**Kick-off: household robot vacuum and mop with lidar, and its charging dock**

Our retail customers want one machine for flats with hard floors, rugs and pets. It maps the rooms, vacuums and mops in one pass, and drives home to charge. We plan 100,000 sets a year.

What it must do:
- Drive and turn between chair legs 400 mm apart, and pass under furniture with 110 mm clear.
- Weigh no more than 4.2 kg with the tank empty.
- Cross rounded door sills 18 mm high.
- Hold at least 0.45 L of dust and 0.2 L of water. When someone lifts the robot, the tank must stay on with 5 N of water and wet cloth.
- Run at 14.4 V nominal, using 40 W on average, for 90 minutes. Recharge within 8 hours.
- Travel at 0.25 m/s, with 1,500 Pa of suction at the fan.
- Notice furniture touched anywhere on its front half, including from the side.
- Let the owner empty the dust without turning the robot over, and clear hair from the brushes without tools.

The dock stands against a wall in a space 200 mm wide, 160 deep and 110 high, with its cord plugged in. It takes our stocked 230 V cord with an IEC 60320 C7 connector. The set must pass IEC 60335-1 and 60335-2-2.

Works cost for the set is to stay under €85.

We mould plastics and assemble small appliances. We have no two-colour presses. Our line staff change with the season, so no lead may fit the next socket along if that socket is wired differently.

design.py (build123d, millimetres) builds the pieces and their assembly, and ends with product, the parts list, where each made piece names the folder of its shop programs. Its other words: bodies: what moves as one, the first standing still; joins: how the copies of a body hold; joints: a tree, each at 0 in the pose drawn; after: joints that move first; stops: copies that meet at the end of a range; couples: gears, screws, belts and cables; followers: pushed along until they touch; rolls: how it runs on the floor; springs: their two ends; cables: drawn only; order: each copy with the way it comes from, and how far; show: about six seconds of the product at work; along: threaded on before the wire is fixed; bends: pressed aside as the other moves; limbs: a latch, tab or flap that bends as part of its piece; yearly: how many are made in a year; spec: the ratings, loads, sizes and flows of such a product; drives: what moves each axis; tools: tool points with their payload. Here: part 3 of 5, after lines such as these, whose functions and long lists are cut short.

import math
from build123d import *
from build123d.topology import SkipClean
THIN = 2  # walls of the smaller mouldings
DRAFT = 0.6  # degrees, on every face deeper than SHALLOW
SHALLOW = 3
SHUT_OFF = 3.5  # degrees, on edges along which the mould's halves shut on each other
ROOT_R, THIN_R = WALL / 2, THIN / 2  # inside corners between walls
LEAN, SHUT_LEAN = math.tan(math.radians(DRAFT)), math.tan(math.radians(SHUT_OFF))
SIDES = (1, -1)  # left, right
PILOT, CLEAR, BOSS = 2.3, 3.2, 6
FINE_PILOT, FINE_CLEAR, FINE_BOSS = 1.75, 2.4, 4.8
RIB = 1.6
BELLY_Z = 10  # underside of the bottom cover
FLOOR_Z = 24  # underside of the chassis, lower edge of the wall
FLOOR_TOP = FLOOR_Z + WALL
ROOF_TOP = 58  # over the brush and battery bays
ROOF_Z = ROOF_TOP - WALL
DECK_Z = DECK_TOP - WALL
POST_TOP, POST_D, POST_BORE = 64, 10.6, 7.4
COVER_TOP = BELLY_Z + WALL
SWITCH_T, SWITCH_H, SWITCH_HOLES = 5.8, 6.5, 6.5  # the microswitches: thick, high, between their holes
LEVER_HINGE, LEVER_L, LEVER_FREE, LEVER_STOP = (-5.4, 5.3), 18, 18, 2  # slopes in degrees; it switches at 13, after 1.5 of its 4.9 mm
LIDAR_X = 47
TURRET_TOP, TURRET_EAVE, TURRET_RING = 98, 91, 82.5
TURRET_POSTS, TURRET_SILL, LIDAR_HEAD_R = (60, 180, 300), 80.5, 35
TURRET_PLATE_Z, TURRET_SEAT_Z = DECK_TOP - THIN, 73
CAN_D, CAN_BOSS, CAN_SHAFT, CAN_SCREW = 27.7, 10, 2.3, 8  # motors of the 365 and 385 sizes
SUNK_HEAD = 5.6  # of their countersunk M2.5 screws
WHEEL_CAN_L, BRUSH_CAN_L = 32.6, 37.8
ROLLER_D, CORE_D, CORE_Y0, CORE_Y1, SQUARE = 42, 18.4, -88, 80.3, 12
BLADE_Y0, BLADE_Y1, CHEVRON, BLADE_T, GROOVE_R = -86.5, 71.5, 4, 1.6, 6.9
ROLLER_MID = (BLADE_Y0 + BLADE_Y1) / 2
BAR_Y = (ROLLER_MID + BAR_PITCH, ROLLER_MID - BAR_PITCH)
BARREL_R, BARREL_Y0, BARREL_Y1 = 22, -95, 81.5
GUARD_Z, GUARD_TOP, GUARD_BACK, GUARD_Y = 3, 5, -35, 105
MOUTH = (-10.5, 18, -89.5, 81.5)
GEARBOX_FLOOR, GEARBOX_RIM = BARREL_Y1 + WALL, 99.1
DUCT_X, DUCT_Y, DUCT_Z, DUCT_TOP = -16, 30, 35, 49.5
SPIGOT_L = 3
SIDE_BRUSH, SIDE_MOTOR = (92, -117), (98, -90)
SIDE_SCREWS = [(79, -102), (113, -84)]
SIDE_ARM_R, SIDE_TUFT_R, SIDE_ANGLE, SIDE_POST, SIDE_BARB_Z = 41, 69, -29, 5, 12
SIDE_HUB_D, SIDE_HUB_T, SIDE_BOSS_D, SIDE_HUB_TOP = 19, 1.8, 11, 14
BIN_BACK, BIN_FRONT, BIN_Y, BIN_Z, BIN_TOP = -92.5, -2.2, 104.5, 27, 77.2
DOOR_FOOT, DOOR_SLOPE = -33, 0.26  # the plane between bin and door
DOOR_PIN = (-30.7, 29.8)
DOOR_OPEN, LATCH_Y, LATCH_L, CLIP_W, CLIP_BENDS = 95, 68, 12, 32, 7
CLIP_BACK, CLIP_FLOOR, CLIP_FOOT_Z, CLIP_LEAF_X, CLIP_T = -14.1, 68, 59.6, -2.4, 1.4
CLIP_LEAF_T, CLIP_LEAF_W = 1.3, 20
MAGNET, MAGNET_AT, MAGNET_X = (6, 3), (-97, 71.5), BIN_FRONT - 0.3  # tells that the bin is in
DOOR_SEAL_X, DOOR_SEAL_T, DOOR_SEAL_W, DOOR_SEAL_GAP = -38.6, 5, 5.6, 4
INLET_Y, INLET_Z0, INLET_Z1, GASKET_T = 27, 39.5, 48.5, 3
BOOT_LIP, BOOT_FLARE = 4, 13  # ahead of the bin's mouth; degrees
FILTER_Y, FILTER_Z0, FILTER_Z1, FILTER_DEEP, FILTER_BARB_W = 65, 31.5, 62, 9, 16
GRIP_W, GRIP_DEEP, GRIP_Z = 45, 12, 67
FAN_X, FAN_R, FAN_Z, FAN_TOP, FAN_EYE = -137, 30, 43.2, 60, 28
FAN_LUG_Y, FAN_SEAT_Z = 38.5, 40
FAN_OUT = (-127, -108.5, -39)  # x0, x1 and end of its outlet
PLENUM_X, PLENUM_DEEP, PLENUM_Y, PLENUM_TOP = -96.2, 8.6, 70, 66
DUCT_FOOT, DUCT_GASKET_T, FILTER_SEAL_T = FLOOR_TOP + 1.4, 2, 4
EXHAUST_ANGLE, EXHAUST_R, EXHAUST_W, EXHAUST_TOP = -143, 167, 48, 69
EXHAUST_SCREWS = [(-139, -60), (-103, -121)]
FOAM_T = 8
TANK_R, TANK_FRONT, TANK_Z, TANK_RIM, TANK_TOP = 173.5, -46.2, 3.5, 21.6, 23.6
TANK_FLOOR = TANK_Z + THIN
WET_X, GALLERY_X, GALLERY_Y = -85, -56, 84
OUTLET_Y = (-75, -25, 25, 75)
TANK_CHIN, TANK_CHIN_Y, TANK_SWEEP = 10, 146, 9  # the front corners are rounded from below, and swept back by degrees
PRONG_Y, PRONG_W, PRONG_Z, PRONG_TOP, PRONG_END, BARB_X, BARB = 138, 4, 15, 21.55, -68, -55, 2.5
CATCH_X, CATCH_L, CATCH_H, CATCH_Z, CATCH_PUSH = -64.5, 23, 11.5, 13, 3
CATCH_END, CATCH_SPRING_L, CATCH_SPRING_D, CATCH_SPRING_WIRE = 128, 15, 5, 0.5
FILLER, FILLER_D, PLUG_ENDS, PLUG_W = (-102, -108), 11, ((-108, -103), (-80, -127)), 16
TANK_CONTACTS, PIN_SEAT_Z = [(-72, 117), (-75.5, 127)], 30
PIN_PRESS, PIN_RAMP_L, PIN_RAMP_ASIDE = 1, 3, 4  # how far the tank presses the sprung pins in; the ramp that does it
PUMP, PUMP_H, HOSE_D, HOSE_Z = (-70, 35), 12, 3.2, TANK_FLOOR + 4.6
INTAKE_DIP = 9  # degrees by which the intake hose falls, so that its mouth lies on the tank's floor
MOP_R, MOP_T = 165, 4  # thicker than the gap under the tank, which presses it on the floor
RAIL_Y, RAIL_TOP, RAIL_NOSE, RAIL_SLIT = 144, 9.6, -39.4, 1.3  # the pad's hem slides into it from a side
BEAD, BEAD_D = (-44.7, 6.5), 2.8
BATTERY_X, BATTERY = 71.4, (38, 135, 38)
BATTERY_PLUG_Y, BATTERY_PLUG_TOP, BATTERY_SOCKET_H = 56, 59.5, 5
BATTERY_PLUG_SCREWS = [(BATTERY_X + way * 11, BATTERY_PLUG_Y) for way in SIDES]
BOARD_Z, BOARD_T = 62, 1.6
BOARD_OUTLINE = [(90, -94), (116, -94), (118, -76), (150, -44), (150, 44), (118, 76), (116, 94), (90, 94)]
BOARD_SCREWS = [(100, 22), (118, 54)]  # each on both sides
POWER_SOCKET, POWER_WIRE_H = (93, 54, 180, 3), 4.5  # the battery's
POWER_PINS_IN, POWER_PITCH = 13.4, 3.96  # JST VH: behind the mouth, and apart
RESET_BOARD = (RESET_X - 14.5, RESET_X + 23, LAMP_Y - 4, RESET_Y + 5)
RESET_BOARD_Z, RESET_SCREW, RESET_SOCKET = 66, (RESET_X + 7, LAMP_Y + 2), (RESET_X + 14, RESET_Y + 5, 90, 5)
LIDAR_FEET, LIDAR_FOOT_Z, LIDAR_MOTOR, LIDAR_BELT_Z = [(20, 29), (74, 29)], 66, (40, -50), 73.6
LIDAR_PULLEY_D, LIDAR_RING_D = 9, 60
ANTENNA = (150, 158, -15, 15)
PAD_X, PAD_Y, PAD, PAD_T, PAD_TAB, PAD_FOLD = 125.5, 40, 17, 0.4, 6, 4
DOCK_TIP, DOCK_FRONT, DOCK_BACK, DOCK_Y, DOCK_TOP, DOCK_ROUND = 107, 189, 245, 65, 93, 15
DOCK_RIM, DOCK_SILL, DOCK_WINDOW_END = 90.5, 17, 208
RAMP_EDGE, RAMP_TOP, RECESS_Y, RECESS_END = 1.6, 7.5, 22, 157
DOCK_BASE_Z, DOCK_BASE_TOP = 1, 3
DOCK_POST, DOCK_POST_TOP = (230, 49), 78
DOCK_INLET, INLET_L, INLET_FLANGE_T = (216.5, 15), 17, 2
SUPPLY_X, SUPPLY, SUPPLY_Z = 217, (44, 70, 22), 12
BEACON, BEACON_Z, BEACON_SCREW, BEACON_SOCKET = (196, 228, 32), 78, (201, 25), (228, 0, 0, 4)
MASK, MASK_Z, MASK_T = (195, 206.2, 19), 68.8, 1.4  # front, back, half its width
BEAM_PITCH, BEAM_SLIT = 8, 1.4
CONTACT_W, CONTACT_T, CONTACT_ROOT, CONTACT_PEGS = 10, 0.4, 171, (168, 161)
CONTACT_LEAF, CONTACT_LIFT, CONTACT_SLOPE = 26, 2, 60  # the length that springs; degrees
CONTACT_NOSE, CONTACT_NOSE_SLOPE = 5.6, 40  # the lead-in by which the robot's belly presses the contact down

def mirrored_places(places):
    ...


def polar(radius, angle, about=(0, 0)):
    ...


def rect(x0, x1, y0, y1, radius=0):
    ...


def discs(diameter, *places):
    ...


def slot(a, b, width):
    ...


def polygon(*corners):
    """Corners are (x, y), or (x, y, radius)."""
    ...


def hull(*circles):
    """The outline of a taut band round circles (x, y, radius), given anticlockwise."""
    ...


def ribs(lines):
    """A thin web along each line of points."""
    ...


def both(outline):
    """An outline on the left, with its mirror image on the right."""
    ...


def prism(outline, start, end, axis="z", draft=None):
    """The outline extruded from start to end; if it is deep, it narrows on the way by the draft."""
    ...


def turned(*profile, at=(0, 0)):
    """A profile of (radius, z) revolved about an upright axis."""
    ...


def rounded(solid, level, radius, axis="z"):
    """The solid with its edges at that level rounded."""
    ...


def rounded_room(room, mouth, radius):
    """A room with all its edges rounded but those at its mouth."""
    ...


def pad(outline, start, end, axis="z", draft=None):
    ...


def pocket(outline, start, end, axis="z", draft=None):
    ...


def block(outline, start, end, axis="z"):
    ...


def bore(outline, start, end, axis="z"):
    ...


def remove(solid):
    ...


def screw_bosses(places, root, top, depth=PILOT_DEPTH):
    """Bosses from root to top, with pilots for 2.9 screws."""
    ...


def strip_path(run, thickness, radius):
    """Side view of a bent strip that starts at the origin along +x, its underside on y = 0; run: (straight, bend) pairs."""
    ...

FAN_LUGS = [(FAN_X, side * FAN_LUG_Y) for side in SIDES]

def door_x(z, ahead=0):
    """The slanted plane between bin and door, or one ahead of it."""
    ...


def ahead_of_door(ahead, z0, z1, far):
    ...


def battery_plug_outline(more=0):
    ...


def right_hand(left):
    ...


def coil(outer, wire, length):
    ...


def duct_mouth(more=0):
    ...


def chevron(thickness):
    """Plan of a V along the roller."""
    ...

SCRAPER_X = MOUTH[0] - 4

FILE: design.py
def make_scraper():
    y0, y1 = MOUTH[2] + 2, MOUTH[3] - 4
    with BuildPart() as scraper:
        pad(rect(SCRAPER_X - 2.4, SCRAPER_X + 1.6, y0 - 1, y1 + 1), GUARD_TOP, GUARD_TOP + 1)
        pad(rect(SCRAPER_X - 0.85, SCRAPER_X + 0.85, y0, y1), GUARD_TOP, GUARD_Z)
        pad(rect(SCRAPER_X - 0.5, SCRAPER_X + 0.5, y0, y1), GUARD_Z, 0)
        pad(rect(SCRAPER_X - 1.2, SCRAPER_X + 1.2, y0, y1), GUARD_Z - 0.02, GUARD_Z - 1.2, draft=28)  # the barb under the guard
    return scraper.part


def make_bellows():
    """A flared boot, cut off slantwise; as the brush floats, its lip slides on the bin's gasket, round the inlet."""
    root, fold = DUCT_X - 0.1, DUCT_X - SPIGOT_L - 1
    with BuildPart() as boot:
        block(duct_mouth(2.6), root, fold, "x")
        pad(duct_mouth(2.6), fold, fold - 12, "x", -BOOT_FLARE)
        brim = rect(3 - DUCT_Y, DUCT_Y - 3, DUCT_TOP - 3, DUCT_TOP + 2.5, 1)  # covers the inlet when the brush sinks
        add(prism(brim, fold, fold - 12, "x", 0) - prism(ahead_of_door(BOOT_LIP + 1.4, 20, 60, 0), -50, 50, "y", 0))
        bore(duct_mouth(1.15), root, fold, "x")
        pocket(duct_mouth(1.15), fold, fold - 12, "x", -BOOT_FLARE)
        add(prism(ahead_of_door(BOOT_LIP, 20, 60, 0), -50, 50, "y", 0), mode=Mode.INTERSECT)
    return boot.part


SIDE_ARM_Z = 4.6


def side_post(more=0):
    return rect(-SIDE_POST / 2 - more, SIDE_POST / 2 + more, -SIDE_POST / 2 - more, SIDE_POST / 2 + more)


def hub_plate():
    """Its three notches key the rubber."""
    return discs(SIDE_HUB_D) - discs(5, *[polar(SIDE_HUB_D / 2, 120 * k) for k in range(3)])


def hub_windows():
    """Under each barb."""
    between = prism(rect(-3, 3, -SIDE_POST / 2 - 0.2, SIDE_POST / 2 + 0.2), SIDE_ARM_Z, SIDE_BARB_Z, draft=0)
    return prism(both(rect(-1.75, 1.75, SIDE_POST / 2 - 1.2, SIDE_POST)), SIDE_ARM_Z, SIDE_BARB_Z, draft=SHUT_OFF) & between


def make_side_hub():
    """Two stiff jaws take the square post's torque, and two fingers snap into its grooves."""
    root, face = SIDE_ARM_Z + SIDE_HUB_T, SIDE_POST / 2
    finger = polygon((face + 0.2, root), (face + 1.4, root), (face + 1.2, SIDE_HUB_TOP), (face + 0.2, SIDE_HUB_TOP), (face - 0.4, SIDE_BARB_Z + 0.6), (face - 0.4, SIDE_BARB_Z + 0.3), (face + 0.1, SIDE_BARB_Z))
    with BuildPart() as hub:
        pad(hub_plate(), SIDE_ARM_Z, root)
        pad(discs(SIDE_BOSS_D) - rect(-face, face, -9, 9), root, SIDE_HUB_TOP)
        remove(hub_windows())
        add(prism(both_faces(finger), -2, 2, "x", 0) & prism(rect(-1.4, 1.4, -9, 9), root, SIDE_HUB_TOP))
    return hub.part


def both_faces(outline):
    return outline + outline.mirror(Plane.YZ)


def make_side_brush():
    """Moulded over its hub and its three tufts."""
    with BuildPart() as brush:
        add(turned((7, SIDE_ARM_Z), (11, SIDE_ARM_Z), (13.1, SIDE_ARM_Z + 1.5), (13, 13), (11.3, 13), (11.1, SIDE_ARM_Z + SHALLOW), (7, SIDE_ARM_Z + SHALLOW)))
        bore(hub_plate(), SIDE_ARM_Z, SIDE_ARM_Z + SIDE_HUB_T)
        with PolarLocations(0, 3):
            add(prism(polygon((10, -3.4), (SIDE_ARM_R, -2.3), (SIDE_ARM_R, 2.3), (10, 3.4)), SIDE_ARM_Z + SHALLOW, SIDE_ARM_Z))
            remove(prism(rect(SIDE_ARM_R - 10, SIDE_ARM_R + 1, -1.1, 1.1), SIDE_ARM_Z + 0.8, SIDE_ARM_Z + 2.2))
    return brush.part


# ======================================================================= bin and air path
def filter_outline(more=0):
    return rect(-FILTER_Y - more, FILTER_Y + more, FILTER_Z0 - more, FILTER_Z1 + more, max(2 + more, 0.5))


def bin_section(less=0):
    return rect(less - BIN_Y, BIN_Y - less, BIN_Z + less, BIN_TOP - less, 3 - less)


def latch_windows():
    x = door_x(BIN_TOP)
    return both(rect(x - LATCH_L, x - LATCH_L + 3.2, LATCH_Y - 4, LATCH_Y + 4))


def make_bin():
    mouth = door_x(BIN_TOP)
    with BuildPart() as box:
        pad(bin_section(), mouth, BIN_BACK + 1.2, "x")
        pad(bin_section(LEAN * (mouth - BIN_BACK - 1.2)), BIN_BACK + 1.2, BIN_BACK, "x", 40)  # rides over the filter's seal
        remove(rounded(prism(bin_section(THIN), mouth, BIN_BACK + THIN, "x"), BIN_BACK + THIN, 0.5, "x"))
        # the finger's recess in the rear top edge
        add(prism(rect(-GRIP_W / 2 - THIN, GRIP_W / 2 + THIN, GRIP_Z - THIN, BIN_TOP + 5), BIN_BACK + 1, BIN_BACK + GRIP_DEEP + THIN, "x") & prism(bin_section(1), mouth, BIN_BACK, "x"))
        pocket(rect(-GRIP_W / 2, GRIP_W / 2, GRIP_Z, BIN_TOP + 5, 2), BIN_BACK, BIN_BACK + GRIP_DEEP, "x")
        bore(filter_outline(), BIN_BACK, BIN_BACK + THIN, "x")
        # the slanted mouth leaves an ear for each hinge pin
        ears = Part([prism(slot(DOOR_PIN, (DOOR_PIN[0] - 4, DOOR_PIN[1]), 5.4), side * (BIN_Y - THIN - 0.3), side * (BIN_Y + 1), "y", 0).solid() for side in SIDES])
        remove(prism(ahead_of_door(0, 20, 90, 0), -120, 120, "y", 0) - ears)
        bore(discs(5.2, DOOR_PIN), THIN + 0.2 - BIN_Y, BIN_Y - THIN - 0.2, "y")
        bore(discs(2.2, DOOR_PIN), -BIN_Y - 1, BIN_Y + 1, "y")
        bore(latch_windows(), BIN_TOP - THIN - 1, BIN_TOP)
    return box.part


def inlet_outline(more=0):
    return rect(-INLET_Y - more, INLET_Y + more, INLET_Z0 - more, INLET_Z1 + more, 3 + more)


def door_collar(more=0, radius=None):
    """It carries the door's seal inside the bin, behind the latches."""
    less = THIN + DOOR_SEAL_GAP - more
    return rect(less - BIN_Y, BIN_Y - less, BIN_Z + less, BIN_TOP - less, radius or 2.4 + more)


def make_door_seal():
    """A frame of flat foam, squeezed across its width; x runs across the door."""
    inside = -LEAN * (door_x(BIN_TOP) - DOOR_SEAL_X - DOOR_SEAL_T)
    with BuildPart() as seal:
        block(door_collar(inside + DOOR_SEAL_W, 2.5) - door_collar(inside), 0, DOOR_SEAL_T)
    return seal.part


def make_bin_door():
    """With the ribbed strip that closes the top of the well."""
    mouth, strip_z, between = door_x(BIN_TOP), BIN_TOP - THIN, BIN_Y - THIN - 0.5
    tip = mouth - LATCH_L
    foot_z = DOOR_PIN[1] + 1
    side_view = polygon((door_x(foot_z), foot_z), (door_x(foot_z, THIN), foot_z), (door_x(strip_z, THIN), strip_z, THIN_R), (BIN_FRONT, strip_z + 0.25), (BIN_FRONT, BIN_TOP), (mouth, BIN_TOP))
    with BuildPart() as door:
        add(prism(side_view, -120, 120, "y", 0) & prism(rect(-BIN_Y, BIN_Y, 0, 100), DOOR_FOOT, 0, "x"))
        add(prism(door_collar() - door_collar(-RIB), mouth, DOOR_SEAL_X - 0.4, "x") - prism(ahead_of_door(1, 20, 90, 0), -120, 120, "y", 0))
        fillet(door.edges(Select.NEW), RIB / 2)
        bore(both(rect(-40, 0, between, BIN_Y + 1)), BIN_Z, DOOR_PIN[1] + 4)
        block(discs(4.4, DOOR_PIN), -between, between, "y")
        bore(inlet_outline(), -40, -15, "x")
        for side in SIDES:
            bore(discs(1.99, DOOR_PIN), side * between, side * (between - 6), "y")
            # a tongue under the bin's top, with a ramped bump that rises into its window
            pad(rect(side * (LATCH_Y - 3.5), side * (LATCH_Y + 3.5), strip_z - 1.5, strip_z - 0.2), mouth, tip - 0.4, "x")
            block(polygon((tip - 0.2, strip_z - 0.5), (tip + 3.55, strip_z - 0.5), (tip + 2.6, strip_z + 0.45), (tip + 1.8, strip_z + 0.45)), side * (LATCH_Y - 3), side * (LATCH_Y + 3), "y")
        pocket(rect(-CLIP_W / 2 - 1, CLIP_W / 2 + 1, strip_z - 1, BIN_TOP + 1), BIN_FRONT, door_x(BIN_TOP, THIN) + 0.3, "x")
        add(prism(discs(MAGNET[0] + 3, MAGNET_AT), door_x(MAGNET_AT[1] - 5), MAGNET_X, "x") & prism(ahead_of_door(1, 20, 90, 0), -120, 120, "y", 0))
        bore(discs(MAGNET[0] + 0.1, MAGNET_AT), MAGNET_X, MAGNET_X - MAGNET[1], "x")
        pocket(discs(MAGNET[0] - 1, MAGNET_AT), MAGNET_X - MAGNET[1], door_x(MAGNET_AT[1], THIN) + 0.7, "x")
        pocket(both(Sketch([rect(x, x + 1.2, CLIP_W / 2 + 5, BIN_Y - 5).face() for x in [mouth + 3 + 2.6 * k for k in range(5)]])), BIN_TOP, BIN_TOP - 0.4)
    return door.part


CLIP_HINGE = (CLIP_LEAF_X - CLIP_LEAF_T / 2, CLIP_FOOT_Z + 4)


def make_bin_clip():
    """A finger's scoop on a leaf spring; pinched toward the bin's grip, its barb leaves the turret's plate."""
    t, catch, run_top, under = CLIP_T, TURRET_PLATE_Z - 0.15, CLIP_FOOT_Z + THIN, CLIP_FLOOR - CLIP_T
    foot = polygon((door_x(CLIP_FOOT_Z, THIN), CLIP_FOOT_Z), (CLIP_LEAF_X, CLIP_FOOT_Z, 1.5), (CLIP_LEAF_X, under + t / 2), (CLIP_LEAF_X - CLIP_LEAF_T, under + t / 2), (CLIP_LEAF_X - CLIP_LEAF_T, run_top, 0.8),
                   (door_x(run_top, THIN + t), run_top, 1), (door_x(CLIP_FLOOR, THIN + t), CLIP_FLOOR), (door_x(CLIP_FLOOR, THIN), CLIP_FLOOR))
    scoop = polygon((CLIP_BACK - t, under, 3), (CLIP_LEAF_X, under), (CLIP_LEAF_X, CLIP_FLOOR + 1), (0.3, catch - 1.5), (0.3, catch - 0.55), (-1.2, catch), (CLIP_LEAF_X - t, CLIP_FLOOR + 1.4),
                    (CLIP_LEAF_X - t, CLIP_FLOOR), (CLIP_BACK, CLIP_FLOOR, 1.6), (CLIP_BACK, BIN_TOP), (CLIP_BACK - t, BIN_TOP))
    grip = discs(1, *[(CLIP_BACK, BIN_TOP - 1.2 - 2 * k) for k in range(3)])
    with BuildPart() as clip:
        for side in SIDES:
            pad(scoop + grip, 0, side * CLIP_W / 2, "y")
            pad(foot, 0, side * CLIP_LEAF_W / 2, "y")
    return clip.part


DOOR_TILT = math.degrees(math.atan(DOOR_SLOPE))


def make_inlet_gasket():
    """Flat foam, tall enough for the whole float of the brush; x runs across the door."""
    half = (INLET_Z1 - INLET_Z0) / 2 / math.cos(math.radians(DOOR_TILT))
    with BuildPart() as gasket:
        block(rect(-INLET_Y - 6.5, INLET_Y + 6.5, -half - 8.2, half + 9, 4) - rect(-INLET_Y, INLET_Y, -half, half, 3), 0, GASKET_T)
    return gasket.part


def make_filter_frame():
    middle, face = (FILTER_Z0 + FILTER_Z1) / 2, BIN_BACK - 1.2
    with BuildPart() as frame:
        pad(filter_outline(2.5), BIN_BACK, face, "x", 35)
        pad(filter_outline(-0.1), BIN_BACK, BIN_BACK + FILTER_DEEP, "x")
        for edge, way in ((FILTER_Z1, 1), (FILTER_Z0, -1)):  # ramped barbs behind the bin's wall
            x = BIN_BACK + THIN
            block(polygon((x - 0.4, edge - way * 0.45), (x + 0.55, edge + way * 0.5), (x + 1.2, edge + way * 0.5), (x + 3.5, edge - way * 0.45)), -FILTER_BARB_W / 2, FILTER_BARB_W / 2, "y")
        pocket(filter_outline(-1.5), BIN_BACK + FILTER_DEEP, BIN_BACK, "x")
        bars = rect(-FILTER_Y, FILTER_Y, middle - 1, middle + 1) + both_ways(FILTER_Y / 3)
        bore(filter_outline(-3) - bars, face, BIN_BACK, "x")
    return frame.part


def both_ways(y):
    return Sketch([rect(side * y - 1, side * y + 1, 0, 100).face() for side in SIDES])


def make_filter_seal():
    """Flat foam; x runs across the filter."""
    half = (FILTER_Z1 - FILTER_Z0) / 2
    with BuildPart() as seal:
        block(rect(-FILTER_Y - 3, FILTER_Y + 3, -half - 3, half + 3, 2) - rect(2 - FILTER_Y, FILTER_Y - 2, 2 - half, half - 2, 2), 0, FILTER_SEAL_T)
    return seal.part


def duct_channel(more=0):
    return discs(2 * (26.5 + more), (FAN_X, 0)) + rect(FAN_X, PLENUM_X - 5, -26.5 - more, 26.5 + more)


def inlet_rooms():
    """Plenum behind the filter, and channel under the fan."""
    plenum = prism(rect(PLENUM_X - PLENUM_DEEP + THIN, PLENUM_X - THIN, THIN - PLENUM_Y, PLENUM_Y - THIN), DUCT_FOOT, PLENUM_TOP - THIN)
    return [rounded_room(plenum, DUCT_FOOT, THIN_R), rounded(prism(duct_channel(), DUCT_FOOT, FAN_SEAT_Z), FAN_SEAT_Z, THIN_R)]


def make_inlet_duct():
    """Leads from the filter under the fan; the chassis floor closes it."""
    back, top = PLENUM_X - PLENUM_DEEP, FAN_SEAT_Z + THIN
    with BuildPart() as duct:
        pad(rect(back, PLENUM_X, -PLENUM_Y, PLENUM_Y), DUCT_FOOT, PLENUM_TOP)
        pad(duct_channel(THIN), DUCT_FOOT, top)
        pad(slot(*FAN_LUGS, 9), FAN_SEAT_Z, top)
        for room in inlet_rooms():
            remove(room)
        bore(filter_outline(-2), PLENUM_X - THIN - 1, PLENUM_X, "x")
        pad(discs(38, (FAN_X, 0)) - discs(35.1, (FAN_X, 0)), top, FAN_Z - 0.2)  # locates the seal
        bore(discs(FAN_EYE, (FAN_X, 0)) + discs(CLEAR, *FAN_LUGS), FAN_SEAT_Z, top)
    return duct.part


def make_duct_gasket():
    """Flat foam between the inlet duct and the floor."""
    back = PLENUM_X - PLENUM_DEEP
    with BuildPart() as gasket:
        block(rect(back - 0.4, PLENUM_X + 0.2, -PLENUM_Y - 0.2, PLENUM_Y + 0.2) + duct_channel(THIN + 1.5) - (duct_channel(-2) & rect(-200, back, -50, 50)), 0, DUCT_GASKET_T)
    return gasket.part


def exhaust_plan(more=0):
    """From the fan's outlet round to the rear wall."""
    x0, x1, y = FAN_OUT[0] - 0.6 - more, FAN_OUT[1] + 0.6 + more, FAN_OUT[2] + 6.5
    mouth, half = polar(EXHAUST_R, EXHAUST_ANGLE), EXHAUST_W / 2 + more
    ends = [polar(half, EXHAUST_ANGLE + turn, mouth) for turn in (-90, 90)]
    knees = [(x, end[1] + (x - end[0]) * math.tan(math.radians(EXHAUST_ANGLE))) for x, end in zip((x0, x1), ends)]
    return polygon((x0, y), (*knees[0], 14 - more), ends[0], ends[1], (*knees[1], 16 + more), (x1, y))


def outlet_rooms():
    """The passage with its mouth, and the opening for the fan."""
    start = FAN_OUT[2] + 6.5
    mouth = Rot(0, 0, EXHAUST_ANGLE) * rect(EXHAUST_R - 4, EXHAUST_R + 3, -EXHAUST_W / 2, EXHAUST_W / 2)
    return [rounded(prism((exhaust_plan() + mouth) - rect(-140, -100, start - THIN, 0), FLOOR_TOP, EXHAUST_TOP - THIN), EXHAUST_TOP - THIN, THIN_R),
            prism(rect(FAN_OUT[0] - 0.6, FAN_OUT[1] + 0.6, start - 4, start + 3), FLOOR_TOP, FAN_TOP + 0.2)]


def outlet_lugs():
    return Sketch([slot(at, to, 8).face() for at, to in zip(EXHAUST_SCREWS, ((-131, -66), (-112, -111)))])


def make_outlet_duct():
    """Open below, where the chassis floor closes it."""
    with BuildPart() as duct:
        pad(exhaust_plan(THIN), FLOOR_TOP, EXHAUST_TOP)
        pad(outlet_lugs(), FAN_SEAT_Z, FAN_SEAT_Z + THIN)
        for room in outlet_rooms():
            remove(room)
        bore(discs(CLEAR, *EXHAUST_SCREWS), FAN_SEAT_Z, FAN_SEAT_Z + THIN)
    return duct.part


def make_outlet_foam():
    with BuildPart() as foam:
        block(rect(-EXHAUST_W / 2, EXHAUST_W / 2, 0, EXHAUST_TOP - THIN - FLOOR_TOP, 1), 0, FOAM_T)
    return foam.part


# ======================================================================= tank
def tank_outline(less=0):
    knee = (TANK_FRONT - less, TANK_CHIN_Y)
    half = [knee, polar(60, 90 + TANK_SWEEP, knee), (-200, 200)]
    with BuildSketch() as sketch:
        add(discs(2 * (TANK_R - less)) & polygon(*half, *[(x, -y) for x, y in half[::-1]]))
        fillet([corner for corner in sketch.vertices() if abs(corner.Y) > TANK_CHIN_Y + 1], 3.8 - less)
    return sketch.sketch


def catch_face(more=0):
    half = (CATCH_L - CATCH_H) / 2
    return slot((CATCH_X - half, CATCH_Z), (CATCH_X + half, CATCH_Z), CATCH_H + 2 * more)


HOSES = [(GALLERY_X, Location((*PUMP, HOSE_Z))), (WET_X, Location((*PUMP, HOSE_Z), (0, -INTAKE_DIP, 180)))]  # outlet and intake: the wall that each goes through, and its place


def hose_notch(wall_x, place):
    """The notch in a wall, and the hose's seat at its foot."""
    far, y, high = abs(wall_x - PUMP[0]), PUMP[1], TANK_TOP - TANK_FLOOR
    outlines = polygon((y - 2.2, 0), (y + 2.2, 0), (y + 2.5, high), (y - 2.5, high)), discs(HOSE_D - 0.4, (y, 0))
    return [place * prism(outline, far - 4, far + 3, "x", 0) for outline in outlines]


def tank_chins(less=0):
    """What the rounding takes off the two front corners."""
    x, z = TANK_FRONT - TANK_CHIN, TANK_Z + TANK_CHIN
    side = rect(x, TANK_FRONT + 5, 0, z) - discs(2 * (TANK_CHIN - less), (x, z))
    left = prism(side, 120, 190, "y", 0).rotate(Axis((TANK_FRONT, TANK_CHIN_Y, 0), (0, 0, 1)), TANK_SWEEP) & prism(rect(-80, 0, TANK_CHIN_Y + 3 - less, 185), 0, z, draft=1)
    return left + left.mirror(Plane.XZ)


def tank_room():
    return prism(tank_outline(THIN), TANK_RIM, TANK_FLOOR, draft=1)


def prong_notches():
    return prism(both(rect(TANK_FRONT - THIN - 1, TANK_FRONT + 1, PRONG_Y - BARB - 0.25, PRONG_Y + PRONG_W + 0.2)), PRONG_Z - 0.05, TANK_RIM, draft=-SHUT_OFF)


def make_tank_base():
    """Water lies behind the cross wall; pump, gallery and catches lie ahead of it."""
    inside, spring_seat = TANK_FRONT - THIN, CATCH_END - CATCH_SPRING_L
    with BuildPart() as tank:
        pad(tank_outline(), TANK_RIM, TANK_Z, draft=1)
        fillet(tank.edges().group_by(Axis.Z)[0], 2.4)
        remove(tank_chins())
        walls = rect(WET_X - 0.9, WET_X + 0.9, -170, 170) & tank_outline(1.2)
        walls += rect(GALLERY_X - 0.9, inside + 0.6, -GALLERY_Y, GALLERY_Y) - rect(GALLERY_X + 0.9, 0, 1.8 - GALLERY_Y, GALLERY_Y - 1.8)
        walls += both(rect(-150, -100, 34, 35.6)) + both(rect(CATCH_X - 5, CATCH_X + 5, spring_seat - 1.8, spring_seat))
        remove(rounded(tank_room() - prism(walls, TANK_FLOOR, TANK_RIM), TANK_FLOOR, THIN_R) - tank_chins(THIN))
        for x, place in HOSES:
            remove(hose_notch(x, place))
        bore(discs(1.2, *[((GALLERY_X + inside) / 2, y) for y in OUTLET_Y]), TANK_Z, TANK_FLOOR)
        # tracks of the catches, cradle of the pump
        pad(both(rect(CATCH_X - 3.1, CATCH_X + 3.1, CATCH_END + 2 - CATCH_PUSH - 1.6, 150.6) - rect(CATCH_X - 1.4, CATCH_X + 1.4, CATCH_END + 2 - CATCH_PUSH, 149)), TANK_FLOOR, TANK_FLOOR + SHALLOW)
        pad(pump_outline(1.8) - pump_outline(0.15), TANK_FLOOR, TANK_FLOOR + SHALLOW)
        remove(prong_notches())
        for side in SIDES:
            bore(catch_face(0.25), side * 152, side * 175, "y")
    return tank.part


def pump_outline(more=0):
    return rect(PUMP[0] - 7 - more, PUMP[0] + 7 + more, PUMP[1] - 19 - more, PUMP[1] + 19 + more)


def make_tank_top():
    with BuildPart() as top:
        pad(tank_outline(), TANK_RIM, TANK_TOP)
        pad(tank_outline(THIN + 0.15) - tank_outline(THIN + 1.35) - rect(WET_X - 1.2, 0, -200, 200), TANK_RIM, TANK_RIM - 1.5)  # locates it for welding
        pad(slot(*PLUG_ENDS, PLUG_W + 3) & rect(-200, WET_X - 1.2, -200, 200), TANK_RIM, TANK_RIM - 0.8)
        for x, place in HOSES:  # tongues that are welded into the notches, and squeeze the hoses
            notch, seat = hose_notch(x, place)
            add((notch - seat) & prism(rect(x - 0.9, x + 0.9, -GALLERY_Y, GALLERY_Y), TANK_RIM, TANK_FLOOR))
        pad(ribs([[(PUMP[0], PUMP[1] + way * 14) for way in SIDES]]), TANK_RIM, TANK_FLOOR + PUMP_H + 0.05)  # holds the pump down
        pocket(slot(*PLUG_ENDS, PLUG_W + 0.4), TANK_TOP, TANK_TOP - 1)
        bore(discs(FILLER_D, FILLER) + discs(3, *TANK_CONTACTS), TANK_RIM - 1, TANK_TOP)
        pocket(discs(8.2, *TANK_CONTACTS), TANK_TOP, TANK_TOP - 0.6)
        # a ramp in the front edge lifts the sprung pins as the tank slides in
        ramp = polygon((TANK_FRONT - PIN_RAMP_L, TANK_TOP), (TANK_FRONT, TANK_TOP - PIN_PRESS - 0.2), (TANK_FRONT, TANK_TOP))
        bore(ramp, TANK_CONTACTS[0][1] - PIN_RAMP_ASIDE, TANK_CONTACTS[1][1] + PIN_RAMP_ASIDE, "y")
    return top.part


def make_filler_plug():
    with BuildPart() as plug:
        pad(slot(*PLUG_ENDS, PLUG_W), TANK_TOP - 1, TANK_TOP)
        pad(discs(FILLER_D + 0.5, FILLER), TANK_TOP - 1, TANK_RIM - 0.85)
        pad(discs(FILLER_D + 1.4, FILLER), TANK_RIM - 0.85, TANK_RIM - 2.4, draft=30)  # the bead that keeps it in
        pocket(discs(FILLER_D - 3, FILLER), TANK_RIM - 2.4, TANK_TOP - 1)
        bore(discs(1.3, FILLER), TANK_TOP - 1, TANK_TOP)  # air vent
    return plug.part


def make_left_catch():
    """Squeezed inward, its post leaves the barb of the prong."""
    skin = prism(discs(2 * TANK_R + 1.4), CATCH_Z, 30, draft=2) + prism(discs(2 * TANK_R + 1.4), CATCH_Z, 0, draft=2)
    hollow = prism(discs(2 * TANK_R - 5), 30, CATCH_Z) + prism(discs(2 * TANK_R - 5), 0, CATCH_Z)
    web = polygon((CATCH_X - 4, CATCH_END), (BARB_X + 4.5, CATCH_END), (BARB_X + 4.5, TANK_CHIN_Y), (CATCH_X + 10.5, 164), (CATCH_X - 7, 157.4), (CATCH_X - 7, 149), (CATCH_X - 4, 145))
    with BuildPart() as catch:
        add((skin - hollow) & prism(catch_face(), 140, 180, "y", 0))
        pad(web, CATCH_Z - 1.2, CATCH_Z + 1.2)
        pad(rect(CATCH_X - 1.2, CATCH_X + 1.2, CATCH_END + 2, 149), CATCH_Z - 1.2, TANK_FLOOR + 0.1)
        pad(rect(BARB_X + 0.15, BARB_X + 3.2, CATCH_END + 2, PRONG_Y - 0.2), CATCH_Z + 1.2, TANK_RIM - 0.15)
        pad(rect(CATCH_X - 4, CATCH_X + 4, CATCH_END, CATCH_END + 1.8), CATCH_Z + 1.2, CATCH_Z + SHALLOW)
        pad(rect(CATCH_X - 4, CATCH_X + 4, CATCH_END, CATCH_END + 1.8), CATCH_Z - 1.2, CATCH_Z - SHALLOW)
        block(discs(3.6, (CATCH_X, CATCH_Z)), CATCH_END - 3, CATCH_END, "y")
    return catch.part


def make_right_catch():
    return right_hand(make_left_catch())


def make_catch_spring():
    return coil(CATCH_SPRING_D, CATCH_SPRING_WIRE, CATCH_SPRING_L)


def tank_face(z):
    """The tank's front wall, which leans by its draft."""
    return TANK_FRONT - (TANK_RIM - z) * math.tan(math.radians(1))


def rail_groove():
    return prism(slot((BEAD[0] - 3, BEAD[1]), BEAD, BEAD_D + 0.4), -RAIL_Y - 1, RAIL_Y + 1, "y", 0)


def make_mop_rail():
    """With the tank's front wall it makes a keyhole slot; its nose is a ramp."""
    z, back = BEAD[1], tank_face(RAIL_TOP - 1)
    side = polygon((back, RAIL_TOP), (back, z), (back + RAIL_SLIT, z), (back + RAIL_SLIT, TANK_Z), (RAIL_NOSE - 3, TANK_Z, 1.5), (RAIL_NOSE, RAIL_TOP - 1), (RAIL_NOSE, RAIL_TOP))
    with BuildPart() as rail:
        add(prism(side, -RAIL_Y, RAIL_Y, "y", 0) & prism(rect(-RAIL_Y, RAIL_Y, 0, RAIL_TOP), back, RAIL_NOSE, "x"))
        remove(rail_groove())
    return rail.part


def mop_outline():
    with BuildSketch() as sketch:
        add((discs(2 * MOP_R) & rect(-200, tank_face(TANK_Z) + RAIL_SLIT, -200, 200)) - discs(24, (-MOP_R - 2, 0)))
        fillet(sketch.vertices(), 4)
    return sketch.sketch


def make_mop_pad():
    with BuildPart() as mop:
        block(mop_outline(), 0, MOP_T)
    return mop.part


# ======================================================================= boards
def make_main_board():
    with BuildPart() as board:
        block(polygon(*BOARD_OUTLINE) - discs(CLEAR, *mirrored_places(BOARD_SCREWS)), 0, BOARD_T)
        with Locations((POWER_SOCKET[0] + POWER_PINS_IN, POWER_SOCKET[1], BOARD_T)), GridLocations(0, POWER_PITCH, 1, POWER_SOCKET[3]):
            Hole(1.7 / 2)
    return board.part


def make_reset_board():
    with BuildPart() as board:
        block(rect(*RESET_BOARD) - discs(CLEAR, RESET_SCREW), 0, BOARD_T)
    return board.part


def make_beacon_board():
    with BuildPart() as board:
        block(rect(BEACON[0], BEACON[1], -BEACON[2], BEACON[2]) - discs(CLEAR, *mirrored_places([BEACON_SCREW])), 0, BOARD_T)
    return board.part

# ======================================================================= dock
def tower_outline(less=0):
    return rect(DOCK_FRONT + less, DOCK_BACK - less, less - DOCK_Y, DOCK_Y - less, DOCK_ROUND - less)


def tower(less=0, top=DOCK_RIM):
    return prism(tower_outline(less), 0, top)


def frustum(low, z0, high, z1):
    return Part([Solid.make_loft([(Plane.XY.offset(z) * outline.face()).outer_wire() for outline, z in ((low, z0), (high, z1))], True)])


def contact_holes(more=0):
    return both(rect(PAD_X - 7 - more, PAD_X + 7 + more, PAD_Y - CONTACT_W / 2 - 0.5 - more, PAD_Y + CONTACT_W / 2 + 0.5 + more, 1))


def window_zone(more=0):
    return prism(rect(150, DOCK_WINDOW_END + more, DOCK_SILL - more, 120, 3 + more), -80, 80, "y", 0) & prism(rect(150, DOCK_WINDOW_END + more, -80, 80), 120, 0, draft=DRAFT / 1.1)


def tower_room():
    """Behind the window the wall is set back by the window's thickness."""
    return tower(THIN, DOCK_TOP) - (window_zone(THIN) - tower(2 * THIN, DOCK_TOP))


def dock_sole(more=0):
    """The base plate under the tower; ahead of the tower's corners it lies between the ramp's skirts."""
    return tower_outline(0.1 - more) & (rect(DOCK_FRONT + 14.1 - more, 260, -80, 80) + rect(150, 260, 2.5 - DOCK_Y - more, DOCK_Y - 2.5 + more))


def wire_ways():
    """For the two wires to the contacts, under the tower's front wall."""
    return both(rect(DOCK_FRONT - 1, DOCK_FRONT + 5, PAD_Y - 0.9, PAD_Y + 0.9))


def beam_opening():
    return rect(-MASK[2] - 2, MASK[2] + 2, MASK_Z + 1, BEACON_Z - BOARD_T, 1)


def caster_way():
    """The caster stays on the room's floor."""
    return rect(80, RECESS_END - 12, 3 - RECESS_Y, RECESS_Y - 3, 8)


def inlet_section(more=0):
    """The figure-eight inlet IEC 60320 C8, standing upright."""
    x, z = DOCK_INLET
    return slot((x, z - 4.3), (x, z + 4.3), 12.4 + 2 * more)


def inlet_face():
    return -DOCK_Y + LEAN * DOCK_INLET[1]


def inlet_flange():
    """It bears on the inside of the wall."""
    return inlet_face() + THIN + 0.15


def ramp_hollow():
    end, under = DOCK_FRONT + 30, RAMP_TOP - THIN
    hollow = frustum(rect(DOCK_TIP + 2, end, 2.3 - DOCK_Y, DOCK_Y - 2.3, 12), -0.1, rect(DOCK_TIP + 11, end, 11 - DOCK_Y, DOCK_Y - 11, 5), under)
    return hollow - frustum(rect(80, RECESS_END + 1.4, -RECESS_Y - 1.4, RECESS_Y + 1.4, 9), -0.2, rect(80, RECESS_END + 7.6, -RECESS_Y - 7.6, RECESS_Y + 7.6, 14.5), under + 0.1) - prism(tower_outline(), -1, RAMP_TOP, draft=0)


def make_dock_body():
    """The tower is closed all round the mains supply; the window is glued on its front wall."""
    end, under = DOCK_FRONT + 30, RAMP_TOP - THIN
    ramp = rect(DOCK_TIP, end, -DOCK_Y + 0.3, DOCK_Y - 0.3, 14)
    with BuildPart() as body:
        pad(ramp, 0, RAMP_EDGE)
        add(frustum(ramp, RAMP_EDGE, rect(DOCK_TIP + 10, end, 10 - DOCK_Y, DOCK_Y - 10, 6), RAMP_TOP))
        recess = frustum(rect(80, RECESS_END, -RECESS_Y, RECESS_Y, 8), RAMP_EDGE - 0.4, rect(80, RECESS_END + 7, -RECESS_Y - 7, RECESS_Y + 7, 14), RAMP_TOP + 0.1)
        remove(recess)
        bore(caster_way(), 0, RAMP_EDGE)
        add(tower())
        remove(ramp_hollow())
        remove(tower_room())
        bore(dock_sole(0.2), 0, DOCK_BASE_TOP)
        bore(wire_ways(), DOCK_BASE_TOP, DOCK_BASE_TOP + THIN)
        remove(window_zone() - tower(THIN, DOCK_TOP))
        bore(beam_opening(), DOCK_FRONT, DOCK_FRONT + 6, "x")
        # ribs that hold the contacts down
        pad(both(rect(CONTACT_PEGS[1] + 2.6, CONTACT_PEGS[0] - 2.6, PAD_Y - 5, PAD_Y + 5)), under, DOCK_BASE_TOP + CONTACT_T)
        bore(contact_holes(), under - 1, RAMP_TOP)
        bore(inlet_section(), -DOCK_Y - 1, 4 - DOCK_Y, "y")
    return body.part


def make_dock_window():
    with BuildPart() as window:
        add((tower() - tower(THIN - 0.03, DOCK_TOP)) & window_zone(-0.05))
    return window.part


def supply_screws():
    return mirrored_places([(SUPPLY_X + way * (SUPPLY[0] / 2 - 4), SUPPLY[1] / 2 - 4) for way in SIDES])


def make_dock_base():
    posts, (x, z) = mirrored_places([DOCK_POST]), DOCK_INLET
    flange, back = inlet_flange() + INLET_FLANGE_T + 0.05, inlet_face() + INLET_L + 0.05
    with BuildPart() as base:
        pad(dock_sole() + rect(DOCK_FRONT - 6, DOCK_FRONT + 16, -PAD_Y - 8.5, PAD_Y + 8.5) + both(rect(138, DOCK_FRONT, PAD_Y - 7.5, PAD_Y + 8.5)), DOCK_BASE_Z, DOCK_BASE_TOP, draft=1)
        pad(tower_outline(THIN + 0.2) - tower_outline(THIN + 1.6) - rect(x - 10, x + 10, -80, 0) - wire_ways(), DOCK_BASE_TOP, DOCK_BASE_TOP + SHALLOW)
        pad(both(rect(139, DOCK_FRONT - 1, PAD_Y - 7.2, PAD_Y - 5.5) + rect(139, DOCK_FRONT - 1, PAD_Y + 5.5, PAD_Y + 7.9)), DOCK_BASE_TOP, RAMP_TOP - THIN, draft=2)  # they carry the ramp
        # the cradle behind the flange of the mains inlet
        pad(rect(x - 8.8, x + 8.8, flange, back + THIN) - rect(x - 6.35, x + 6.35, -80, back + 5), DOCK_BASE_TOP, z + 6)
        pad(rect(x - 8, x + 10, back, back + THIN + 0.4), DOCK_BASE_TOP, z - 2)
        pad(discs(POST_D + 1, *posts), DOCK_BASE_TOP, DOCK_POST_TOP)
        pocket(discs(POST_BORE + 0.8, *posts), DOCK_BASE_Z, DOCK_POST_TOP - THIN)
        bore(discs(CLEAR, *posts), DOCK_POST_TOP - THIN, DOCK_POST_TOP)
        screw_bosses(supply_screws(), DOCK_BASE_TOP, SUPPLY_Z, 9.2)
        pad(discs(2.4, *mirrored_places([(x, PAD_Y) for x in CONTACT_PEGS])), DOCK_BASE_TOP, DOCK_BASE_TOP + 1.6)
    return base.part


def make_dock_cap():
    narrower = LEAN * DOCK_RIM
    with BuildPart() as cap:
        pad(tower_outline(narrower), DOCK_RIM, DOCK_TOP)
        fillet(cap.edges().group_by(Axis.Z)[-1], 1.2)
        for wall, x0, x1 in ((2 * THIN, DOCK_FRONT, DOCK_WINDOW_END), (THIN, DOCK_WINDOW_END + 2 * THIN, DOCK_BACK)):
            pad((tower_outline(narrower + wall + 0.15) - tower_outline(narrower + wall + 1.55)) & rect(x0, x1, -80, 80), DOCK_RIM, DOCK_RIM - SHALLOW)
        screw_bosses(mirrored_places([DOCK_POST]), DOCK_RIM, DOCK_POST_TOP, 12.5)
        screw_bosses(mirrored_places([BEACON_SCREW]), DOCK_RIM, BEACON_Z, 12.5)
    return cap.part


def mask_body():
    return prism(rect(MASK[0], MASK[1], -MASK[2], MASK[2], 1), BEACON_Z - BOARD_T, MASK_Z, draft=SHUT_OFF)


def mask_rooms():
    """A chamber ahead of each lamp, with its slits; the outer two see only outward of their own line."""
    x0, x1, half = MASK
    side, half_slit = (BEAM_PITCH + MASK_T) / 2, BEAM_SLIT / 2
    chambers = rect(x0 + MASK_T, x1 - MASK_T, MASK_T - side, side - MASK_T) + both(rect(x0 + MASK_T, x1 - MASK_T, side, half - MASK_T))
    middle = rect(x0 - 1, x1 + 1, -half_slit, half_slit)
    outer = both(rect(x1 - 2, x1 + 1, BEAM_PITCH - half_slit, BEAM_PITCH + half_slit) + rect(x0 - 1, x0 + 2, BEAM_PITCH + half_slit, half - MASK_T))
    return prism(chambers + middle + outer, BEACON_Z - BOARD_T, MASK_Z + MASK_T)


def make_beam_mask():
    """Parts the three beams: a middle one of 7 degrees to each side, and a left and a right one that leave a lane of 17 between them."""
    top, screws = BEACON_Z - BOARD_T, mirrored_places([BEACON_SCREW])
    with BuildPart() as mask:
        add(mask_body())
        pad(slot(*screws, 7), top, top - MASK_T)
        remove(mask_rooms())
        bore(discs(CLEAR, *screws), top - MASK_T, top)
    return mask.part


CONTACT_BEND_R = 1.2
CONTACT_RISE = BELLY_Z - PAD_T - DOCK_BASE_TOP - CONTACT_T + 0.1  # drawn as the pad holds it down


def contact_run():
    """Root, leaf, flank, crown and nose of a dock contact."""
    lift, slope, r, crown = math.radians(CONTACT_LIFT), math.radians(CONTACT_SLOPE), CONTACT_BEND_R + CONTACT_T / 2, 2
    flank = (CONTACT_RISE - CONTACT_LEAF * math.sin(lift) - 2 * r * (1 - math.cos(slope))) / math.sin(slope)
    root = CONTACT_ROOT - PAD_X - crown / 2 - 2 * r * math.sin(slope) - flank * math.cos(slope) - CONTACT_LEAF * math.cos(lift)
    return [(root, CONTACT_LIFT), (CONTACT_LEAF, CONTACT_SLOPE - CONTACT_LIFT), (flank, -CONTACT_SLOPE), (crown, -CONTACT_NOSE_SLOPE), (CONTACT_NOSE, 0)]


def make_dock_contact():
    with BuildPart() as contact:
        block(strip_path(contact_run(), CONTACT_T, CONTACT_BEND_R), -CONTACT_W / 2, CONTACT_W / 2, "y")
        bore(discs(2.5, *[(CONTACT_ROOT - x, 0) for x in CONTACT_PEGS]), 0, CONTACT_T)
    return contact.part


# ======================================================================= bought parts
def pan_screw(d, length, head_d, head_h, point):
    with BuildPart() as screw:
        add(turned((0, -length), (d * (0.1 if point > 1 else 0.38), -length), (d / 2, point - length), (d / 2, 0), (head_d / 2, 0), (head_d / 2, 0.55 * head_h), (0.32 * head_d, head_h), (0, head_h)))
        pocket(rect(-d / 2, d / 2, -d / 8, d / 8) + rect(-d / 8, d / 8, -d / 2, d / 2), head_h, 0.35 * head_h)
    return screw.part


def make_screw():
    return pan_screw(2.9, 9.5, 5.5, 2.4, 2.3)


def make_fan_screw():
    return pan_screw(2.9, 13, 5.5, 2.4, 2.3)


def make_switch_screw():
    return pan_screw(2, 10, 3.8, 1.66, 1.6)


def make_fine_screw():
    return pan_screw(2.2, 9.5, 4.2, 1.8, 1.8)


def make_motor_screw():
    with BuildPart() as screw:
        add(turned((0, -5), (1, -5), (1.25, -4.75), (1.25, 1.25 - SUNK_HEAD / 2), (SUNK_HEAD / 2, 0), (0, 0)))
        with BuildSketch():
            RegularPolygon(0.75, 6, major_radius=False)
        extrude(amount=-1.1, mode=Mode.SUBTRACT)
    return screw.part


def dowel(d, length):
    with BuildPart() as pin:
        block(discs(d), 0, length)
        chamfer(pin.edges().filter_by(GeomType.CIRCLE), d / 10)
    return pin.part


def ring(outer, inner, width):
    with BuildPart() as part:
        block(discs(outer) - discs(inner), 0, width)
    return part.part


def make_e_clip():
    with BuildPart() as clip:
        block(discs(9) - discs(4) - polygon((0, -1.7), (2, -1.7), (5, -2.6), (5, 2.6), (2, 1.7), (0, 1.7)), 0, 0.7)
    return clip.part


def make_o_ring():
    with BuildPart() as seal:
        Torus((32 + 1.5) / 2, 1.5 / 2)
    return seal.part


def make_magnet():
    with BuildPart() as magnet:
        block(discs(MAGNET[0]), 0, MAGNET[1])
        chamfer(magnet.edges().filter_by(GeomType.CIRCLE), 0.15)
    return magnet.part


def make_foot():
    with BuildPart() as foot:
        add(turned((0, -1), (3.35, -1), (4, 0), (0, 0)))
    return foot.part


def motor_can(length):
    """Its front lies on z = 0, its two threads on the x axis."""
    with BuildPart() as can:
        add(turned((0, -length - 2), (CAN_BOSS / 2, -length - 2), (CAN_BOSS / 2, -length), (CAN_D / 2 - 0.5, -length), (CAN_D / 2 - 0.5, 5 - length), (CAN_D / 2, 5 - length), (CAN_D / 2, 0, 0.9),
                   (CAN_BOSS / 2, 0), (CAN_BOSS / 2, 2), (0, 2)))
        bore(discs(CAN_SHAFT + 0.06), -length - 2, 2)
        bore(discs(2.5, (CAN_SCREW, 0), (-CAN_SCREW, 0)), -5, 0)
    return can.part


def make_wheel_motor():
    """With a Hall encoder board and its socket on the tail."""
    tail = -WHEEL_CAN_L - 2
    with BuildPart() as motor:
        add(motor_can(WHEEL_CAN_L))
        block(discs(26) - discs(4), tail - 1.2, tail)
        block(rect(-5.5, 5.5, 8, 11.5) + rect(-9.5, -7.5, -2, 2) + rect(7.5, 9.5, -2, 2), tail - 5, tail - 1.2)
    return motor.part


def make_wheel_rotor():
    tail = -WHEEL_CAN_L - 2
    with BuildPart() as rotor:
        block(discs(CAN_SHAFT), tail - 5, 6.8)
        block(discs(13), tail - 4.6, tail - 1.8)  # the encoder's magnet
    return rotor.part


def make_brush_motor():
    with BuildPart() as motor:
        add(motor_can(BRUSH_CAN_L))
        block(Rot(0, 0, 45) * (rect(-9.3, -8.9, -1.4, 1.4) + rect(8.9, 9.3, -1.4, 1.4)), -BRUSH_CAN_L - 4, -BRUSH_CAN_L)
    return motor.part


def make_brush_rotor():
    return dowel(CAN_SHAFT, GEARBOX_RIM - 0.3 - BARREL_Y1 + BRUSH_CAN_L)


def make_switch():
    """Microswitch 13 x 6 on its side: lever at +y, terminals at -y."""
    with BuildPart() as case:
        block(rect(-6.4, 6.4, -1.5, 5) - discs(2.1, (-SWITCH_HOLES / 2, 0), (SWITCH_HOLES / 2, 0)), 0, SWITCH_T)
        bore(discs(1.3, LEVER_HINGE), 1.2, 4.6)
        block(rect(-5.68, -4.48, -5, -1.5) + rect(-0.6, 0.6, -5, -1.5) + rect(4.48, 5.68, -5, -1.5), 2.65, 3.15)
    return case.part


def switch_lever(slope):
    with BuildPart() as lever:
        block(discs(1.2, LEVER_HINGE) + slot(LEVER_HINGE, polar(LEVER_L, slope, LEVER_HINGE), 0.3), 1.3, 4.5)
    return lever.part


def make_lidar_base():
    centre, feet = (LIDAR_X, 0), mirrored_places(LIDAR_FEET)
    plate_z = ROOF_TOP + 12.7
    with BuildPart() as base:
        add(turned((0, ROOF_TOP + 1), (29, ROOF_TOP + 1), (32, 64), (32, plate_z + 1.2), (12, plate_z + 1.2), (12, plate_z + 5), (0, plate_z + 5), at=centre))
        block(Sketch() + [slot(at, centre, 8).face() for at in feet], LIDAR_FOOT_Z, LIDAR_FOOT_Z + 1.6)
        block(slot(LIDAR_MOTOR, centre, 26), plate_z, plate_z + 1.2)
        block(rect(LIDAR_X + 12, LIDAR_X + 20, -34, -22), 62, 66)  # its four-pin socket
        bore(discs(CLEAR, *feet) + discs(2.1, LIDAR_MOTOR), LIDAR_FOOT_Z, plate_z + 1.2)
    return base.part


def make_lidar_motor():
    with BuildPart() as motor:
        add(turned((0, ROOF_TOP + 0.4), (11.7, ROOF_TOP + 0.4), (11.7, ROOF_TOP + 3), (12.2, ROOF_TOP + 3), (12.2, ROOF_TOP + 12.7, 0.8), (1.05, ROOF_TOP + 12.7), (1.05, ROOF_TOP + 4), (0, ROOF_TOP + 4), at=LIDAR_MOTOR))
    return motor.part


def belt_groove(d):
    z, r = LIDAR_BELT_Z, d / 2
    return [(r + 0.7, z - 1.4), (r + 0.7, z - 0.9), (r - 0.75, z - 0.8), (r - 0.75, z + 0.8), (r + 0.7, z + 0.9), (r + 0.7, z + 1.4)]


def make_lidar_pulley():
    with BuildPart() as pulley:
        add(turned((0, ROOF_TOP + 4.1), (1, ROOF_TOP + 4.1), (1, LIDAR_BELT_Z - 1.4), *belt_groove(LIDAR_PULLEY_D), (0, LIDAR_BELT_Z + 1.4), at=LIDAR_MOTOR))
    return pulley.part


def make_lidar_head():
    top, socket = TURRET_TOP - THIN - 1.5, ROOF_TOP + 17.8
    with BuildPart() as head:
        add(turned((0, socket), (12.1, socket), (12.1, LIDAR_BELT_Z - 1.4), *belt_groove(LIDAR_RING_D), (LIDAR_RING_D / 2 + 0.7, 77), (LIDAR_HEAD_R, 79), (LIDAR_HEAD_R, top, 2), (0, top), at=(LIDAR_X, 0)))
        pocket(discs(6.5, (-13, 87)) + discs(5, (13, 87)), LIDAR_X + 36, LIDAR_X + 29, "x")  # camera and laser
    return head.part


def make_lidar_belt():
    band = lambda more: hull((LIDAR_X, 0, LIDAR_RING_D / 2 + more), (*LIDAR_MOTOR, LIDAR_PULLEY_D / 2 + more))
    with BuildPart() as belt:
        block(band(0.75) - band(-0.75), LIDAR_BELT_Z - 0.75, LIDAR_BELT_Z + 0.75)
        fillet(belt.edges().filter_by(Axis.Z, reverse=True), 0.6)
    return belt.part


def make_fan():
    """Scroll, motor and driver board of the blower."""
    centre, (x0, x1, end) = (FAN_X, 0), FAN_OUT
    with BuildPart() as fan:
        block(discs(2 * FAN_R, (FAN_X + 1, 0)), FAN_Z, FAN_TOP)
        fillet(fan.edges().group_by(Axis.Z)[-1], 4)
        block(rect(x0, x1, end, -6), FAN_Z, FAN_TOP)
        block(Sketch([slot(at, (FAN_X, at[1] * 0.75), 9).face() for at in FAN_LUGS]), FAN_SEAT_Z + THIN, FAN_SEAT_Z + 2 * THIN)
        block(discs(30, centre), FAN_TOP, FAN_TOP + 4)
        block(rect(FAN_X - 14, FAN_X + 14, -15, 15, 4), FAN_TOP + 4, FAN_TOP + 5.4)
        block(rect(FAN_X - 5, FAN_X + 5, -20, -13), FAN_TOP + 0.5, FAN_TOP + 4.5)  # its socket
        bore(discs(2 * FAN_R - 5, (FAN_X + 1, 0)) + rect(x0 + 1.5, x1 - 1.5, end - 1, -8), FAN_Z + 1.5, FAN_TOP - 2)
        bore(discs(FAN_EYE, centre) + discs(CLEAR, *FAN_LUGS), FAN_SEAT_Z, FAN_Z + 1.5)
        bore(discs(3.1, centre), FAN_TOP - 2, FAN_TOP + 4)
    return fan.part


def make_impeller():
    low, high = FAN_Z + 2.3, FAN_TOP - 2.8
    with BuildPart() as impeller:
        block(discs(48) - discs(FAN_EYE - 2), low, low + 1)
        block(discs(48), high - 1, high)
        with PolarLocations(0, 9):
            add(prism(polygon((13.5, 0), (17, 6), (18.6, 14.6), (17.7, 15), (16.1, 6.3), (13.2, 1.2)), low + 1, high - 1, draft=0))
        block(discs(3), high, FAN_TOP + 3.9)
    return impeller.part


SIDE_DRIVE_Z = 15


def make_side_drive():
    """Flat gearbox with its motor standing through the floor."""
    with BuildPart() as drive:
        block(hull((*SIDE_BRUSH, 12.4), (*SIDE_MOTOR, 12)), SIDE_DRIVE_Z, FLOOR_Z)
        block(Sketch() + [slot(at, (95, -103), 7.5).face() for at in SIDE_SCREWS], FLOOR_Z - THIN, FLOOR_Z)
        block(discs(21, SIDE_MOTOR), FLOOR_Z, 52)
        block(discs(6, SIDE_MOTOR), 52, 53.5)
        bore(discs(CLEAR, *SIDE_SCREWS), FLOOR_Z - THIN, FLOOR_Z)
        bore(discs(7.1, SIDE_BRUSH), SIDE_DRIVE_Z, FLOOR_Z - 2)
    return drive.part


def make_side_post():
    with BuildPart() as post:
        block(discs(7), SIDE_HUB_TOP, FLOOR_Z - 2.1)
        block(side_post(-0.02), SIDE_ARM_Z + SHALLOW, SIDE_HUB_TOP)
        pad(side_post(-0.02), SIDE_ARM_Z + SHALLOW, SIDE_ARM_Z + SIDE_HUB_T + 0.1, draft=30)
        bore(both(rect(-1.7, 1.7, SIDE_POST / 2 - 0.5, SIDE_POST)), SIDE_BARB_Z, SIDE_HUB_TOP)
    return post.part


def make_side_tuft():
    sections = [(SIDE_ARM_R - 10, 2.2, 1.4, SIDE_ARM_Z + 1.5), (SIDE_ARM_R, 2.2, 1.4, SIDE_ARM_Z + 1.5), (SIDE_TUFT_R, 10, 1.5, 0.8)]
    with BuildPart() as tuft:
        loft([Plane.YZ.offset(r) * rect(-w / 2, w / 2, z - h / 2, z + h / 2).face() for r, w, h, z in sections], ruled=True)
    return tuft.part


def make_bristle_row():
    """Tufts in a V-shaped backing, parted where the guard's bars cross."""
    ys = [BLADE_Y0 + 3 + k * (BLADE_Y1 - BLADE_Y0 - 6) / 31 for k in range(32)]
    tufts = [(CHEVRON * (1 - 4 * abs(y - ROLLER_MID) / (BLADE_Y1 - BLADE_Y0)), y) for y in ys if min(abs(y - bar) for bar in BAR_Y) > 3]
    with BuildPart() as row:
        block(chevron(BLADE_T - 0.06), GROOVE_R, CORE_D / 2 + 1)
        pad(discs(BLADE_T - 0.2, *tufts), CORE_D / 2 + 1, ROLLER_D / 2 - 0.3, draft=-3.5)
    return row.part


def make_filter_pleats():
    front, back, pleats = BIN_BACK + FILTER_DEEP - 0.3, BIN_BACK + 0.6, 26
    half, step = FILTER_Y - 1.62, 2 * (FILTER_Y - 1.62) / (2 * pleats)
    line = [((front, back)[k % 2], k * step - half) for k in range(2 * pleats + 1)]
    with BuildPart() as media:
        block(polygon(*line, *[(x - 0.6, y) for x, y in line[::-1]]), FILTER_Z0 + 1.62, FILTER_Z1 - 1.62)
    return media.part


def make_battery():
    """Eight 18650 cells, 4S2P, wrapped with their protection board; the socket stands on top, clear of the cells."""
    with BuildPart() as pack:
        block(rect(-BATTERY[0] / 2, BATTERY[0] / 2, 0, BATTERY[2], 8), -BATTERY[1] / 2, BATTERY[1] / 2, "y")
        block(Pos(-BATTERY_X, 0) * battery_plug_outline(-1.2) - battery_blades(0, 0.2), BATTERY[2], BATTERY[2] + BATTERY_SOCKET_H)
    return pack.part


def battery_blades(x, more=0):
    """Plus, thermistor and minus."""
    return Sketch([rect(x + k - 0.4, x + k + 0.4, BATTERY_PLUG_Y - 3 - more, BATTERY_PLUG_Y + 3 + more).face() for k in (-4, 0, 4)])


def make_battery_plug():
    """The pack slides onto its blades as it goes into the bay."""
    foot = COVER_TOP + BATTERY[2] + 0.3
    with BuildPart() as plug:
        block(battery_plug_outline(), foot, BATTERY_PLUG_TOP)
        block(slot(*BATTERY_PLUG_SCREWS, 6) - discs(FINE_CLEAR, *BATTERY_PLUG_SCREWS), ROOF_Z - 1.6, ROOF_Z)
        bore(battery_plug_outline(-1) - battery_blades(BATTERY_X), foot, foot + BATTERY_SOCKET_H)
    return plug.part


def make_antenna():
    with BuildPart() as antenna:
        block(rect(*ANTENNA, 1), DECK_Z - 0.3, DECK_Z)
    return antenna.part
